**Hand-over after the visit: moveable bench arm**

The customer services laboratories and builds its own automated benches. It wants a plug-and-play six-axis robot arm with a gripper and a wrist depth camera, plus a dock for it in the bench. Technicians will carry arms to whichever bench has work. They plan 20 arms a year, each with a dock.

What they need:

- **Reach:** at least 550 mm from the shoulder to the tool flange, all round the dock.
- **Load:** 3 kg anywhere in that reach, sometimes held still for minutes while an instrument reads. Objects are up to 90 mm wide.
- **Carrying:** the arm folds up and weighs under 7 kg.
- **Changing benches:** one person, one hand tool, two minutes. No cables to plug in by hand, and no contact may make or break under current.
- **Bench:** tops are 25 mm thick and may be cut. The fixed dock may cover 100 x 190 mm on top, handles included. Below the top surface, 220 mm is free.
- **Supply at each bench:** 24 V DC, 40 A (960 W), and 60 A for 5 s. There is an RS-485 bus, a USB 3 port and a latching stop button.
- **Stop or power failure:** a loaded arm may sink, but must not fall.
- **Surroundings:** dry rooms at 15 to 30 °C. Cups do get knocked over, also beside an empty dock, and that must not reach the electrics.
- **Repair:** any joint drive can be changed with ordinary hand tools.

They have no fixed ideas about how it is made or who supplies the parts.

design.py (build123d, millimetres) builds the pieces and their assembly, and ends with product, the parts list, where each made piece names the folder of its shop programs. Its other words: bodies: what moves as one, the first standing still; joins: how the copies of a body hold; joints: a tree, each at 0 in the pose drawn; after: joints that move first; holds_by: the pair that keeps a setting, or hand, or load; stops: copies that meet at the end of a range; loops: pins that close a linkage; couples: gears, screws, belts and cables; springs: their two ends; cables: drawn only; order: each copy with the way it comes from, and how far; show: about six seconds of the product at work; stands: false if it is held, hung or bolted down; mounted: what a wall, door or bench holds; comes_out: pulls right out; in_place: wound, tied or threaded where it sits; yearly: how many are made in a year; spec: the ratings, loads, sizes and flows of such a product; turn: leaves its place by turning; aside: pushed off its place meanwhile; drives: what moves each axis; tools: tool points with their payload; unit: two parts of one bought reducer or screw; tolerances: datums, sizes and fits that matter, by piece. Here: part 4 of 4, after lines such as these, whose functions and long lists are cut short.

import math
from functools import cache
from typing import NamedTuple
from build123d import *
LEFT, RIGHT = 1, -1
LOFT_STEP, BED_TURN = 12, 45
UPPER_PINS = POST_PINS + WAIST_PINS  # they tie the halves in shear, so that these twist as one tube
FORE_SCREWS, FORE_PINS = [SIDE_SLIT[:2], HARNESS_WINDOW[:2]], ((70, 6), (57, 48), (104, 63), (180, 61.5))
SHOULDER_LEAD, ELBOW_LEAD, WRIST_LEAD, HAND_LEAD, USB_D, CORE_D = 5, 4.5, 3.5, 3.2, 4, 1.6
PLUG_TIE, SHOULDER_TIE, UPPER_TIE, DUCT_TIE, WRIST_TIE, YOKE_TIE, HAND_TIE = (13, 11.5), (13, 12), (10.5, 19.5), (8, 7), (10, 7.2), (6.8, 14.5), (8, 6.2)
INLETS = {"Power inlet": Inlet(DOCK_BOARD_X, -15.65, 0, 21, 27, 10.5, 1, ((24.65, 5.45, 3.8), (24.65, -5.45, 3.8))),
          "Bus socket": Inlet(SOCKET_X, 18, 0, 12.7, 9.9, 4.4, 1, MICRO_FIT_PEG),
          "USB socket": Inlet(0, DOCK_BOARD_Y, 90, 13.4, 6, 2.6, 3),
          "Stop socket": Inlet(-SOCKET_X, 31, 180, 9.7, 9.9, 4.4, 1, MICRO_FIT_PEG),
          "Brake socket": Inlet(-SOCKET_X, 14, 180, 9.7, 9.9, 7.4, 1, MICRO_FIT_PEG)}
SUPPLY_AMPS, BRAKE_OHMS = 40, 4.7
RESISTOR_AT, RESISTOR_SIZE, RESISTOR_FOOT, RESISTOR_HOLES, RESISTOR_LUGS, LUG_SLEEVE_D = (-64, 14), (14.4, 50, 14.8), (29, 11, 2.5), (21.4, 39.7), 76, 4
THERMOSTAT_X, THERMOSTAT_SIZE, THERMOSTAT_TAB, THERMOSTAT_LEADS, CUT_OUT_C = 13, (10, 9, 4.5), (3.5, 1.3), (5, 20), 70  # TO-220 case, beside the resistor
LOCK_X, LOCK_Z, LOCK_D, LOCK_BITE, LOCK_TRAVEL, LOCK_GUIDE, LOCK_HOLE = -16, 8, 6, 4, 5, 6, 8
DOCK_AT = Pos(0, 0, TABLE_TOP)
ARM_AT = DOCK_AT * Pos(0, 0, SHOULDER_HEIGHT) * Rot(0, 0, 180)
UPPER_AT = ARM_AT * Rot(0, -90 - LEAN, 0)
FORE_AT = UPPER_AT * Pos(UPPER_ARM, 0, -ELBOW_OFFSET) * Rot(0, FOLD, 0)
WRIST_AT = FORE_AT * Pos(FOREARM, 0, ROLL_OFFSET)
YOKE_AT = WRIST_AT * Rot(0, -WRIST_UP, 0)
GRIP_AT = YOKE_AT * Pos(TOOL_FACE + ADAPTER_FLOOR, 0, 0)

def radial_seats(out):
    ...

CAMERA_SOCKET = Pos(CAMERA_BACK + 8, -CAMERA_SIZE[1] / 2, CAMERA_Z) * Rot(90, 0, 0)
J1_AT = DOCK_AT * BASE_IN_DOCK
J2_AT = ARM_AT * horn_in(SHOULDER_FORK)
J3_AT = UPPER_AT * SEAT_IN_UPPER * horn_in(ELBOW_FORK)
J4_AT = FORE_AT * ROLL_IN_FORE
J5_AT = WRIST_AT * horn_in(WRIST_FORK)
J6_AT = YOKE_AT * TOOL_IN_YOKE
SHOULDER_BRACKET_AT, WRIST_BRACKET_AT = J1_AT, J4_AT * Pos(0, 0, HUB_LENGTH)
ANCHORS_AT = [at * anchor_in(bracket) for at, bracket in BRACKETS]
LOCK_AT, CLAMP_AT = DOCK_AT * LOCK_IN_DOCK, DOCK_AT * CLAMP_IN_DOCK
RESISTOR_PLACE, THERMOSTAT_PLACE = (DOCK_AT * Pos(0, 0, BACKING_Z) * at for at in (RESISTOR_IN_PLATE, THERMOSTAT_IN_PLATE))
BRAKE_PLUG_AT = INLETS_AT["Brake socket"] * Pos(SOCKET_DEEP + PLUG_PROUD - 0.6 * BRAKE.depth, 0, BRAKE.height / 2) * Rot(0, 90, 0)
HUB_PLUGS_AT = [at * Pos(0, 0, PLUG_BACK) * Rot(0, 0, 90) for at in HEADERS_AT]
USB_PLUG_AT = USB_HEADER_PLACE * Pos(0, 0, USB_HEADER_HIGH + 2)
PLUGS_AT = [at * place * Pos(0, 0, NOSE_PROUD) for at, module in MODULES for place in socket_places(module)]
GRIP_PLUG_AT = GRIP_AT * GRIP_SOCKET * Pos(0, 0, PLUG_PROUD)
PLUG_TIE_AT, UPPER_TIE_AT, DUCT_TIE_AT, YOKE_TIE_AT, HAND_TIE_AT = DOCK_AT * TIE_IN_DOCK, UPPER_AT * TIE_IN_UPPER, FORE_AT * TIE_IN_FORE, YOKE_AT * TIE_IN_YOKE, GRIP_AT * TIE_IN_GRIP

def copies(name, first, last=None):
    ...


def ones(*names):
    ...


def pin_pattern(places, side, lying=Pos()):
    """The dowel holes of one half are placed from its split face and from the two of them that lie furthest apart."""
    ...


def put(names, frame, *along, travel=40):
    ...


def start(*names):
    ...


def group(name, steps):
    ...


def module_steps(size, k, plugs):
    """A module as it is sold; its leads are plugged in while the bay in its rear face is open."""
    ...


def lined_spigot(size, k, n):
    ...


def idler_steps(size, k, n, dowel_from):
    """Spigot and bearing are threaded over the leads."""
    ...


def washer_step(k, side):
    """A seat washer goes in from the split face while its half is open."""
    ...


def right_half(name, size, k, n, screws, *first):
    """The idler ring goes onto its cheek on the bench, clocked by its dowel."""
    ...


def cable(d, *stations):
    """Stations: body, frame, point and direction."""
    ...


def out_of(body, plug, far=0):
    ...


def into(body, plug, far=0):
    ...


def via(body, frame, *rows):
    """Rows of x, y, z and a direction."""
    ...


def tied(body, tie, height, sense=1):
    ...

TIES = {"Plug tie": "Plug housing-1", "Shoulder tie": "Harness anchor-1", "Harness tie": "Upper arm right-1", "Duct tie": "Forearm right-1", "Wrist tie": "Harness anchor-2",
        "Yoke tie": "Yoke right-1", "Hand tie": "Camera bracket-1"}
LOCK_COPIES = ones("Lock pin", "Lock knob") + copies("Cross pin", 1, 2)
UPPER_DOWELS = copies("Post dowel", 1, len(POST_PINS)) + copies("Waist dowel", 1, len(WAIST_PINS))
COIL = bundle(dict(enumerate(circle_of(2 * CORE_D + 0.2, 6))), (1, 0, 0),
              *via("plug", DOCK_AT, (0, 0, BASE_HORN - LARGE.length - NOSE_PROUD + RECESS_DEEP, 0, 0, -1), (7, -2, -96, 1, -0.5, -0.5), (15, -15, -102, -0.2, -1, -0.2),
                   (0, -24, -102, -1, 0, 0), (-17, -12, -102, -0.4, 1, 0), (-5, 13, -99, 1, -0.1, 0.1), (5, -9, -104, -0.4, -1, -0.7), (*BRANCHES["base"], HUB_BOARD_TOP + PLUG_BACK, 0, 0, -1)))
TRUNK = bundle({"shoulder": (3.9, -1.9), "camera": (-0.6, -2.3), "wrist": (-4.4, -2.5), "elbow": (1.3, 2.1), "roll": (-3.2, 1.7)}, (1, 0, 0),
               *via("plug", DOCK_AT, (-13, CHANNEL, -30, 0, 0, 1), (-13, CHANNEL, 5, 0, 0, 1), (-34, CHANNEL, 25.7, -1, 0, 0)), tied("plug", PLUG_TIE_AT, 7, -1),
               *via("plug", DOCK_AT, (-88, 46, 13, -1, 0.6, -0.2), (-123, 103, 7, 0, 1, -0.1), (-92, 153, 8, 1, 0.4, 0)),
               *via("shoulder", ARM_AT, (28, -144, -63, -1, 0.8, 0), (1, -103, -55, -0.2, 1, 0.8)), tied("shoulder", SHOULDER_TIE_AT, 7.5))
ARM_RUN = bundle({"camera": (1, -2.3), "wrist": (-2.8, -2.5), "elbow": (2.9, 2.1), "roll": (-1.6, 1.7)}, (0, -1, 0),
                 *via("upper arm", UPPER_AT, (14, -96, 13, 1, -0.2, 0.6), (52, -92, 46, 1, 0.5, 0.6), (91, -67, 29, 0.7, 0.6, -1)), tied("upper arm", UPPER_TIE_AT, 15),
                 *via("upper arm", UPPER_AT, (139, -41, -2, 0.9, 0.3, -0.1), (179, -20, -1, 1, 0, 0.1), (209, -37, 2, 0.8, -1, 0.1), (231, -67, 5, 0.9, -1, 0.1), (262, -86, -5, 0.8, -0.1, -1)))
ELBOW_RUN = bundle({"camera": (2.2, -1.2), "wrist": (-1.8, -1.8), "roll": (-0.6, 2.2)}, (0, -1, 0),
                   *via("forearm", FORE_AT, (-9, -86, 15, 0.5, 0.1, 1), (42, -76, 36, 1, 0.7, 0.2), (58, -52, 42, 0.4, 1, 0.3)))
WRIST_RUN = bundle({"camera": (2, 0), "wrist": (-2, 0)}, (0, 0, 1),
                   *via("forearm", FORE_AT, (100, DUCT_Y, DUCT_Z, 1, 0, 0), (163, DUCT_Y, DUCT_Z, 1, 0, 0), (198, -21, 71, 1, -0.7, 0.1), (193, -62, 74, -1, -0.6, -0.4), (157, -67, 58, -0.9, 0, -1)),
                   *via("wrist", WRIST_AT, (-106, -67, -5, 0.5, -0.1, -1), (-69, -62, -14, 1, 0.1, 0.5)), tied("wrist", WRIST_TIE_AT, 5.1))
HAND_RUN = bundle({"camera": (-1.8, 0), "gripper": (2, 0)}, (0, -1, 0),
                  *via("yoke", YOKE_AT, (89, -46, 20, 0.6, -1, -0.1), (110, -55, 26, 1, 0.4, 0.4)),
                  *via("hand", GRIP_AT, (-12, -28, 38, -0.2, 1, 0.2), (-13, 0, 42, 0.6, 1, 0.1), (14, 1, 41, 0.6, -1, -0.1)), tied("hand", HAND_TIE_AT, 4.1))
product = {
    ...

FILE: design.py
    # Rails. 24 V from the host's supply (40 A, and 60 A for 5 s) to the power inlet, a 50 A fuse, an ideal diode, a soft-start switch, the 60 A stop relay and the blind-mate connector;
    #   the drives take 34 A rated and 55 A peak. 5 V, 0.9 A from the host's USB 3 port for the camera, by cable 8,
    #   through the camera switch on the dock board, which is closed only while the connector's short contact is.
    # Start. The blades are dead until the connector's short contact shows that the arm is home, and a test has found the switch open, the relay dropped and the stop brake whole.
    #   The relay then closes without current, and the switch charges the rail in a third of a second.
    # Stop. The host's latching button, on the stop socket, feeds the relay's coil. If it is pressed, the supply falls under 20 V or the arm is lifted, the switch cuts every drive, and the relay
    #   drops and shorts their rail at 14 A at most: the motors brake as generators with up to 70 N m, and a loaded arm sinks at about 32 degrees a second. No holding brakes or fans.
    # Braking. With the rail 7.5% above the supply, the chopper switches the brake resistor across it through a 7 A fuse, and takes up to 140 W. The thermostat beside the resistor lies in the stop loop.
    # Each module holds its own driver, motor encoder and output encoder. The hub board gives each lead 24 V through a fuse of its own, and the RS-485 bus:
    #   lead 1, base, and lead 2, shoulder: 15 A peak, 15 A fuse, four cores of 18 AWG (17 A). Lead 3, elbow, and lead 4, roll: 8.8 A peak, 10 A fuse, four cores of 20 AWG (14 A).
    #   Lead 5 to the wrist module, on by lead 6 to the tool module and lead 7 to the gripper: 7 A peak, 7 A fuse, two cores of 20 AWG (7 A).
    #   The bus ends in 120 ohm on the dock board and in the gripper's plug.
    # The loops on the table, at the wrist and at the hand are tied at both ends, and let the roll axes turn half a turn each way; at the pitch axes the leads pass close by the axis.
    "cables": [
        *[cable(CORE_D, *core) for core in COIL.values()],
        cable(SHOULDER_LEAD, out_of("plug", HUB_PLUGS_AT[1]), *via("plug", DOCK_AT, (-12, 37, -88, -0.2, 0, 1)), *TRUNK["shoulder"],
              *via("shoulder", ARM_AT, (3, -88, -20, -0.1, 0, 1)), into("shoulder", PLUGS_AT[1], 16), into("shoulder", PLUGS_AT[1])),
        cable(ELBOW_LEAD, out_of("plug", HUB_PLUGS_AT[2]), *via("plug", DOCK_AT, (7, 36, -88, -0.1, 0.1, 1)), *TRUNK["elbow"], *ARM_RUN["elbow"], into("upper arm", PLUGS_AT[2], 16), into("upper arm", PLUGS_AT[2])),
        cable(ELBOW_LEAD, out_of("plug", HUB_PLUGS_AT[3]), *via("plug", DOCK_AT, (7, 30, -90, -0.2, 0.2, 1)), *TRUNK["roll"], *ARM_RUN["roll"], *ELBOW_RUN["roll"],
              *via("forearm", FORE_AT, (75, -12, 37, 0.8, 1, -0.7)), into("forearm", PLUGS_AT[3])),
        cable(WRIST_LEAD, out_of("plug", HUB_PLUGS_AT[4]), *via("plug", DOCK_AT, (-12, 30, -87, -0.1, 0.1, 1)), *TRUNK["wrist"], *ARM_RUN["wrist"], *ELBOW_RUN["wrist"],
              *via("forearm", FORE_AT, (73, -19, 53, 1, 0.5, 0.5)), *WRIST_RUN["wrist"], *via("wrist", WRIST_AT, (-16, -60, 3, 0.9, 0, -0.2)), into("wrist", PLUGS_AT[4], 16), into("wrist", PLUGS_AT[4])),
        cable(HAND_LEAD, out_of("wrist", PLUGS_AT[5]), out_of("wrist", PLUGS_AT[5], 16),
              *via("yoke", YOKE_AT, (19, -63, -4, 1, -0.1, -0.1), (36, -63, -5, 1, 0.2, -0.1), (47, -47, -6, -0.3, 1, 0), (40, -34, -6, -0.7, 1, 0), (34, -22, -6, -0.2, 1, 0), (33, -10, -5, 0, 1, 0)), into("yoke", PLUGS_AT[7])),
        cable(HAND_LEAD, out_of("yoke", PLUGS_AT[6]), *via("yoke", YOKE_AT, (33, -10, 5, 0, -1, 0), (33, -21, 5, 0, -1, 0), (41, -39, 11, 1, -0.5, 0.6)), tied("yoke", YOKE_TIE_AT, HAND_LEAD / 2),
              *HAND_RUN["gripper"], *via("hand", GRIP_AT, (16, -57, 18, 0, 0, -1)), into("hand", GRIP_PLUG_AT)),
        cable(USB_D, out_of("plug", USB_PLUG_AT), *via("plug", DOCK_AT, (-2, 31, -87, -0.1, 0.2, 1)), *TRUNK["camera"], *ARM_RUN["camera"], *ELBOW_RUN["camera"],
              *via("forearm", FORE_AT, (77, -26, 49, 0.8, 0.9, 1)), *WRIST_RUN["camera"], *via("wrist", WRIST_AT, (-6, -70, -1, 1, -1, 0.4)),
              *via("yoke", YOKE_AT, (34, -75, 27, 0.6, 1, 0.5)), tied("yoke", YOKE_TIE_AT, YOKE_TIE[1] - USB_D / 2), *HAND_RUN["camera"],
              *via("hand", GRIP_AT, (5, -65, 40, -0.2, -1, 0), (20, -88, 37, 1, 0, -0.2), (34, -70, 33, -0.1, 1, 0)), into("hand", GRIP_AT * CAMERA_SOCKET, 12)),
        *[cable(CORE_D, *via("dock", RESISTOR_PLACE, (0, k * RESISTOR_LUGS / 2, RESISTOR_SIZE[2] / 2, 0, k, 0), (0, k * 44, 22, 0, -k * 0.3, 1)),
                *via("dock", BRAKE_PLUG_AT, (-10, k * 1.5, 8, 1, 0, 0), (-1.5, k * 1.5, 0, 0, 0, -1))) for k in (-1, 1)],
        *[cable(CORE_D, *via("dock", THERMOSTAT_PLACE, (k * THERMOSTAT_LEADS[0] / 2, -THERMOSTAT_LEADS[1], THERMOSTAT_SIZE[2] / 2, 0, -1, 0), (k * THERMOSTAT_LEADS[0] / 2, -28, 14, 0, 0.2, 1)),
                *via("dock", BRAKE_PLUG_AT, (-10, k * 1.5, 12, 1, 0, 0), (1.5, k * 1.5, 0, 0, 0, -1))) for k in (-1, 1)],
    ],
    "order": [
        start("Dock-1"),
        put(copies("Bolt sleeve", 1, 4) + copies("Insert", 1, 4), DOCK_AT, 0, 0, -1, travel=200),
        put(copies("Insert", 5, 6), LOCK_AT, 0, 0, 1),
        group("deck", [start("Dock deck-1"), put("Deck seal-1", DOCK_AT, 0, 0, 1)]),
        put("@deck", DOCK_AT, 0, 0, 1, travel=190),
        put("Clamp nut-1", CLAMP_AT, 0, 0, -1, travel=20),
        group("lock pin", [start("Lock pin-1"), put("Lock spring-1", LOCK_AT, 0, 0, 1), put("Cross pin-1", LOCK_AT, 0, 1, 0)]),
        *[put(names, LOCK_AT, 0, 0, 1, travel=50) for names in ("@lock pin", "Lock cover-1", copies("Cover screw", 1, 2), "Lock knob-1")],
        put("Cross pin-2", DOCK_AT, 0, 0, 1),
        group("dock board", [start("Dock board-1"), put(ones("Dock connector", "Camera switch", *INLETS), DOCK_AT, 0, 0, 1)]),
        group("dock floor", [start("Dock floor-1"), put(copies("Insert", 7, 11), DOCK_AT, 0, 0, 1), put("@dock board", DOCK_AT, 0, 0, 1), put(copies("Board screw", 1, 5), DOCK_AT, 0, 0, 1)]),
        put("@dock floor", DOCK_AT, 0, 0, -1, travel=60),
        put(copies("Floor screw", 1, 4), DOCK_AT, 0, 0, -1),
        group("backing plate", [start("Backing plate-1"), put(ones("Brake resistor", "Thermostat"), DOCK_AT, 0, 0, -1),
                                put(copies("Resistor screw", 1, 2) + ["Thermostat screw-1"], DOCK_AT, 0, 0, -1)]),
        *[put(names, DOCK_AT, 0, 0, 1, travel=70) for names in (copies("Bolt washer", 1, 4), copies("Table bolt", 1, 4))],
        *[put(names, DOCK_AT, 0, 0, -1, travel=190) for names in ("@backing plate", copies("Bolt washer", 5, 8), copies("Table nut", 1, 4))],
        put("Brake plug-1", BRAKE_PLUG_AT, 0, 0, 1),
        group("base module", module_steps("Large", 1, "Module plug-1") + [put("Horn dowel-5", J1_AT, 0, 0, 1)]),
        lined_spigot("Large", 1, 0), lined_spigot("Large", 2, 1), lined_spigot("Small", 1, 2),
        group("shoulder module", module_steps("Large", 2, "Module plug-2") + idler_steps("Large", 1, 0, J2_AT)),
        group("elbow module", module_steps("Medium", 1, "Module plug-3") + idler_steps("Large", 2, 1, J3_AT)),
        group("wrist module", module_steps("Small", 1, copies("Wrist plug", 1, 2)) + idler_steps("Small", 1, 2, J5_AT)),
        group("tool module", module_steps("Small", 2, copies("Wrist plug", 3, 4)) + [put(names, J6_AT, 0, 0, 1) for names in ("Horn dowel-4", "Gripper adapter-1", copies("Adapter screw", 1, 8))]),
        group("camera", [start("Camera-1", "Camera glass-1"), put("Camera bracket-1", GRIP_AT, -1, 0, 0), put(copies("Camera screw", 1, 2), GRIP_AT, -1, 0, 0)]),
        group("gripper", [start("Gripper body-1", *[name for part in ("crank", "rocker", "finger", "pad") for name in copies(f"Gripper {part}", 1, 2)])]),
        *[group(f"bracket {k}", [start(name), put(f"Harness anchor-{k}", at, 0, -1, 0), put(copies("Anchor screw", 2 * k - 1, 2 * k), at, 0, -1, 0)])
          for k, name, at in zip((1, 2), ones("Shoulder bracket", "Wrist bracket"), ANCHORS_AT)],
        group("upper arm left", [start("Upper arm left-1"), put(copies("Horn sleeve", 1, 11), UPPER_AT, 0, 1, 0), put(copies("Insert", 16, 18) + UPPER_DOWELS, UPPER_AT, 0, -1, 0), washer_step(1, LEFT)]),
        group("forearm left", [start("Forearm left-1"), put(copies("Horn sleeve", 12, 23), FORE_AT, 0, 1, 0), put(copies("Insert", 19, 20) + copies("Link dowel", 1, 4), FORE_AT, 0, -1, 0)]),
        group("yoke left", [start("Yoke left-1"), put(copies("Wrist horn sleeve", 1, 8), YOKE_AT, 0, 1, 0), put("Link dowel-5", YOKE_AT, 0, -1, 0)]),
        *right_half("Upper arm right", "Large", 1, 0, copies("Ring screw", 1, 6), washer_step(2, RIGHT)), *right_half("Forearm right", "Large", 2, 1, copies("Ring screw", 7, 12)),
        *right_half("Yoke right", "Small", 1, 2, copies("Wrist ring screw", 1, 6)),
        group("wrist", module_steps("Medium", 2, "Module plug-4") + [
            *[put(names, J4_AT, 0, 0, 1, travel=60) for names in ("Hub dowel-1", "Roll hub-1", "@bracket 2", copies("Hub screw", 1, 8), "@wrist module")],
            put(copies("Bracket screw", 9, 12), WRIST_BRACKET_AT, 1, 0, 0), put(copies("Bracket screw", 13, 16), WRIST_BRACKET_AT, -1, 0, 0),
            put("@yoke left", YOKE_AT, 0, 1, 0, travel=70), put(copies("Wrist horn screw", 1, 8), YOKE_AT, 0, 1, 0),
            put("@yoke right", YOKE_AT, 0, -1, 0, travel=70),
            put("@tool module", YOKE_AT, 1, 0, 0, travel=80),
            put(copies("Yoke screw", 1, 8), YOKE_AT, 0, 0, -1), put(copies("Yoke screw", 9, 16), YOKE_AT, 0, 0, 1),
            put("@gripper", GRIP_AT, 1, 0, 0),
            *[put(f"Gripper screw-{k + 1}", J6_AT * s, 0, 0, 1) for k, s in enumerate(radial_seats(0))],
            put("@camera", GRIP_AT, 0, 0, 1), put(copies("Camera foot screw", 1, 2), GRIP_AT, 0, 0, 1), put(ones("Bus plug", "Camera plug"), GRIP_AT, 0, -1, 0)]),
        group("hub board", [start("Hub board-1"), put("Arm connector-1", DOCK_AT, 0, 0, -1), put(copies("Power header", 1, 5) + ["USB header-1"], DOCK_AT, 0, 0, 1),
                            put(copies("Power plug", 1, 5) + ["USB lead plug-1"], DOCK_AT, 0, 0, 1)]),
        # The free ends of the leads go through each right half as it is put on, and then down the plug's channel. They are plugged to the hub board outside the plug;
        # as the board goes in, lead 1 coils up and the others are drawn back out at the head
        group("arm", [
            start("Plug housing-1"), put(copies("Insert", 12, 15), DOCK_AT, 0, 0, -1), put("Clamp seat-1", CLAMP_AT, 0, 0, 1),
            put("@base module", DOCK_AT, 0, 0, 1, travel=150),
            put(copies("Base module screw", 1, 6), J1_AT, 1, 0, 0), put(copies("Base module screw", 7, 12), J1_AT, -1, 0, 0),
            *[put(names, DOCK_AT, 0, 0, 1) for names in ("@bracket 1", copies("Base horn screw", 1, 12), "@shoulder module")],
            put(copies("Bracket screw", 1, 4), ARM_AT, 1, 0, 0), put(copies("Bracket screw", 5, 8), ARM_AT, -1, 0, 0),
            put("@upper arm left", UPPER_AT, 0, 1, 0, travel=90), put(copies("Horn screw", 1, 11), UPPER_AT, 0, 1, 0),
            put("@upper arm right", UPPER_AT, 0, -1, 0, travel=90), put(copies("Post screw", 1, 3), UPPER_AT, 0, -1, 0, travel=90),
            put("@elbow module", DOCK_AT, 0, 0, 1),
            put(copies("Lip screw", 1, 8), ARM_AT, -1, 0, 0), put(copies("Seat screw", 1, 6), DOCK_AT, 0, 0, -1, travel=80),
            put("@forearm left", FORE_AT, 0, 1, 0, travel=90), put(copies("Horn screw", 12, 23), FORE_AT, 0, 1, 0),
            put("@wrist", FORE_AT, 0, -1, 0, travel=170), put(copies("Sleeve screw", 1, 14), FORE_AT, 0, 1, 0),
            put("@forearm right", FORE_AT, 0, -1, 0, travel=90), put(copies("Sleeve screw", 15, 28) + copies("Post screw", 4, 5), FORE_AT, 0, -1, 0, travel=90),
            *[put(names, DOCK_AT, 0, 0, -1) for names in ("@hub board", "Plug cap-1", copies("Cap screw", 1, 4))],
            {"put": ones(*TIES), "in_place": "tied"}]),
        {**put("@arm", DOCK_AT, 0, 0, 1, travel=190), "aside": {name: [0, LOCK_TRAVEL, 0] for name in LOCK_COPIES}},
        put("Clamp screw-1", CLAMP_AT, 0, 0, 1),
    ],
    "show": [
        {"move": {"shoulder": 40, "elbow": 75, "wrist pitch": -80}, "seconds": 1.2},
        {"move": {"base": -50, "shoulder": 85, "elbow": 70, "wrist pitch": 15}, "seconds": 1.1},
        {"move": {"grip": 45}, "seconds": 0.6},
        {"move": {"base": 45, "shoulder": 60, "elbow": 95, "forearm roll": 40, "wrist pitch": -35, "tool roll": -35}, "seconds": 1.2},
        {"move": {"tool roll": 70}, "seconds": 0.8},
        {"move": {"base": 0, "shoulder": 25, "elbow": 55, "forearm roll": 0, "wrist pitch": -50, "tool roll": 0, "grip": 0}, "seconds": 1},
        {"move": {"shoulder": 0, "elbow": 0, "wrist pitch": 0}, "seconds": 0.7},
    ],
    # One bushed plate, used from either face, guides the dowel holes of both halves of a link; the halves are reamed and gauged at 20 C
    "tolerances": {f"{link} {name}": pin_pattern(places, side, lying) for link, places, lying in (("Upper arm", UPPER_PINS, Rot(0, BED_TURN, 0)), ("Forearm", FORE_PINS, Pos()))
                   for name, side in (("left", LEFT), ("right", RIGHT))},
    "stands": False,
    # The bolts clamp a 25 mm table top, which is not drawn, between the dock's flange and the backing plate
    "mounted": ones("Dock", "Backing plate"),
    # Mass: 5450 g for the arm with gripper and camera, and an estimate of 600 g for the dock
    "spec": {"grams": 5450 + 600, "volts": 24, "watts": 24 * SUPPLY_AMPS},
}
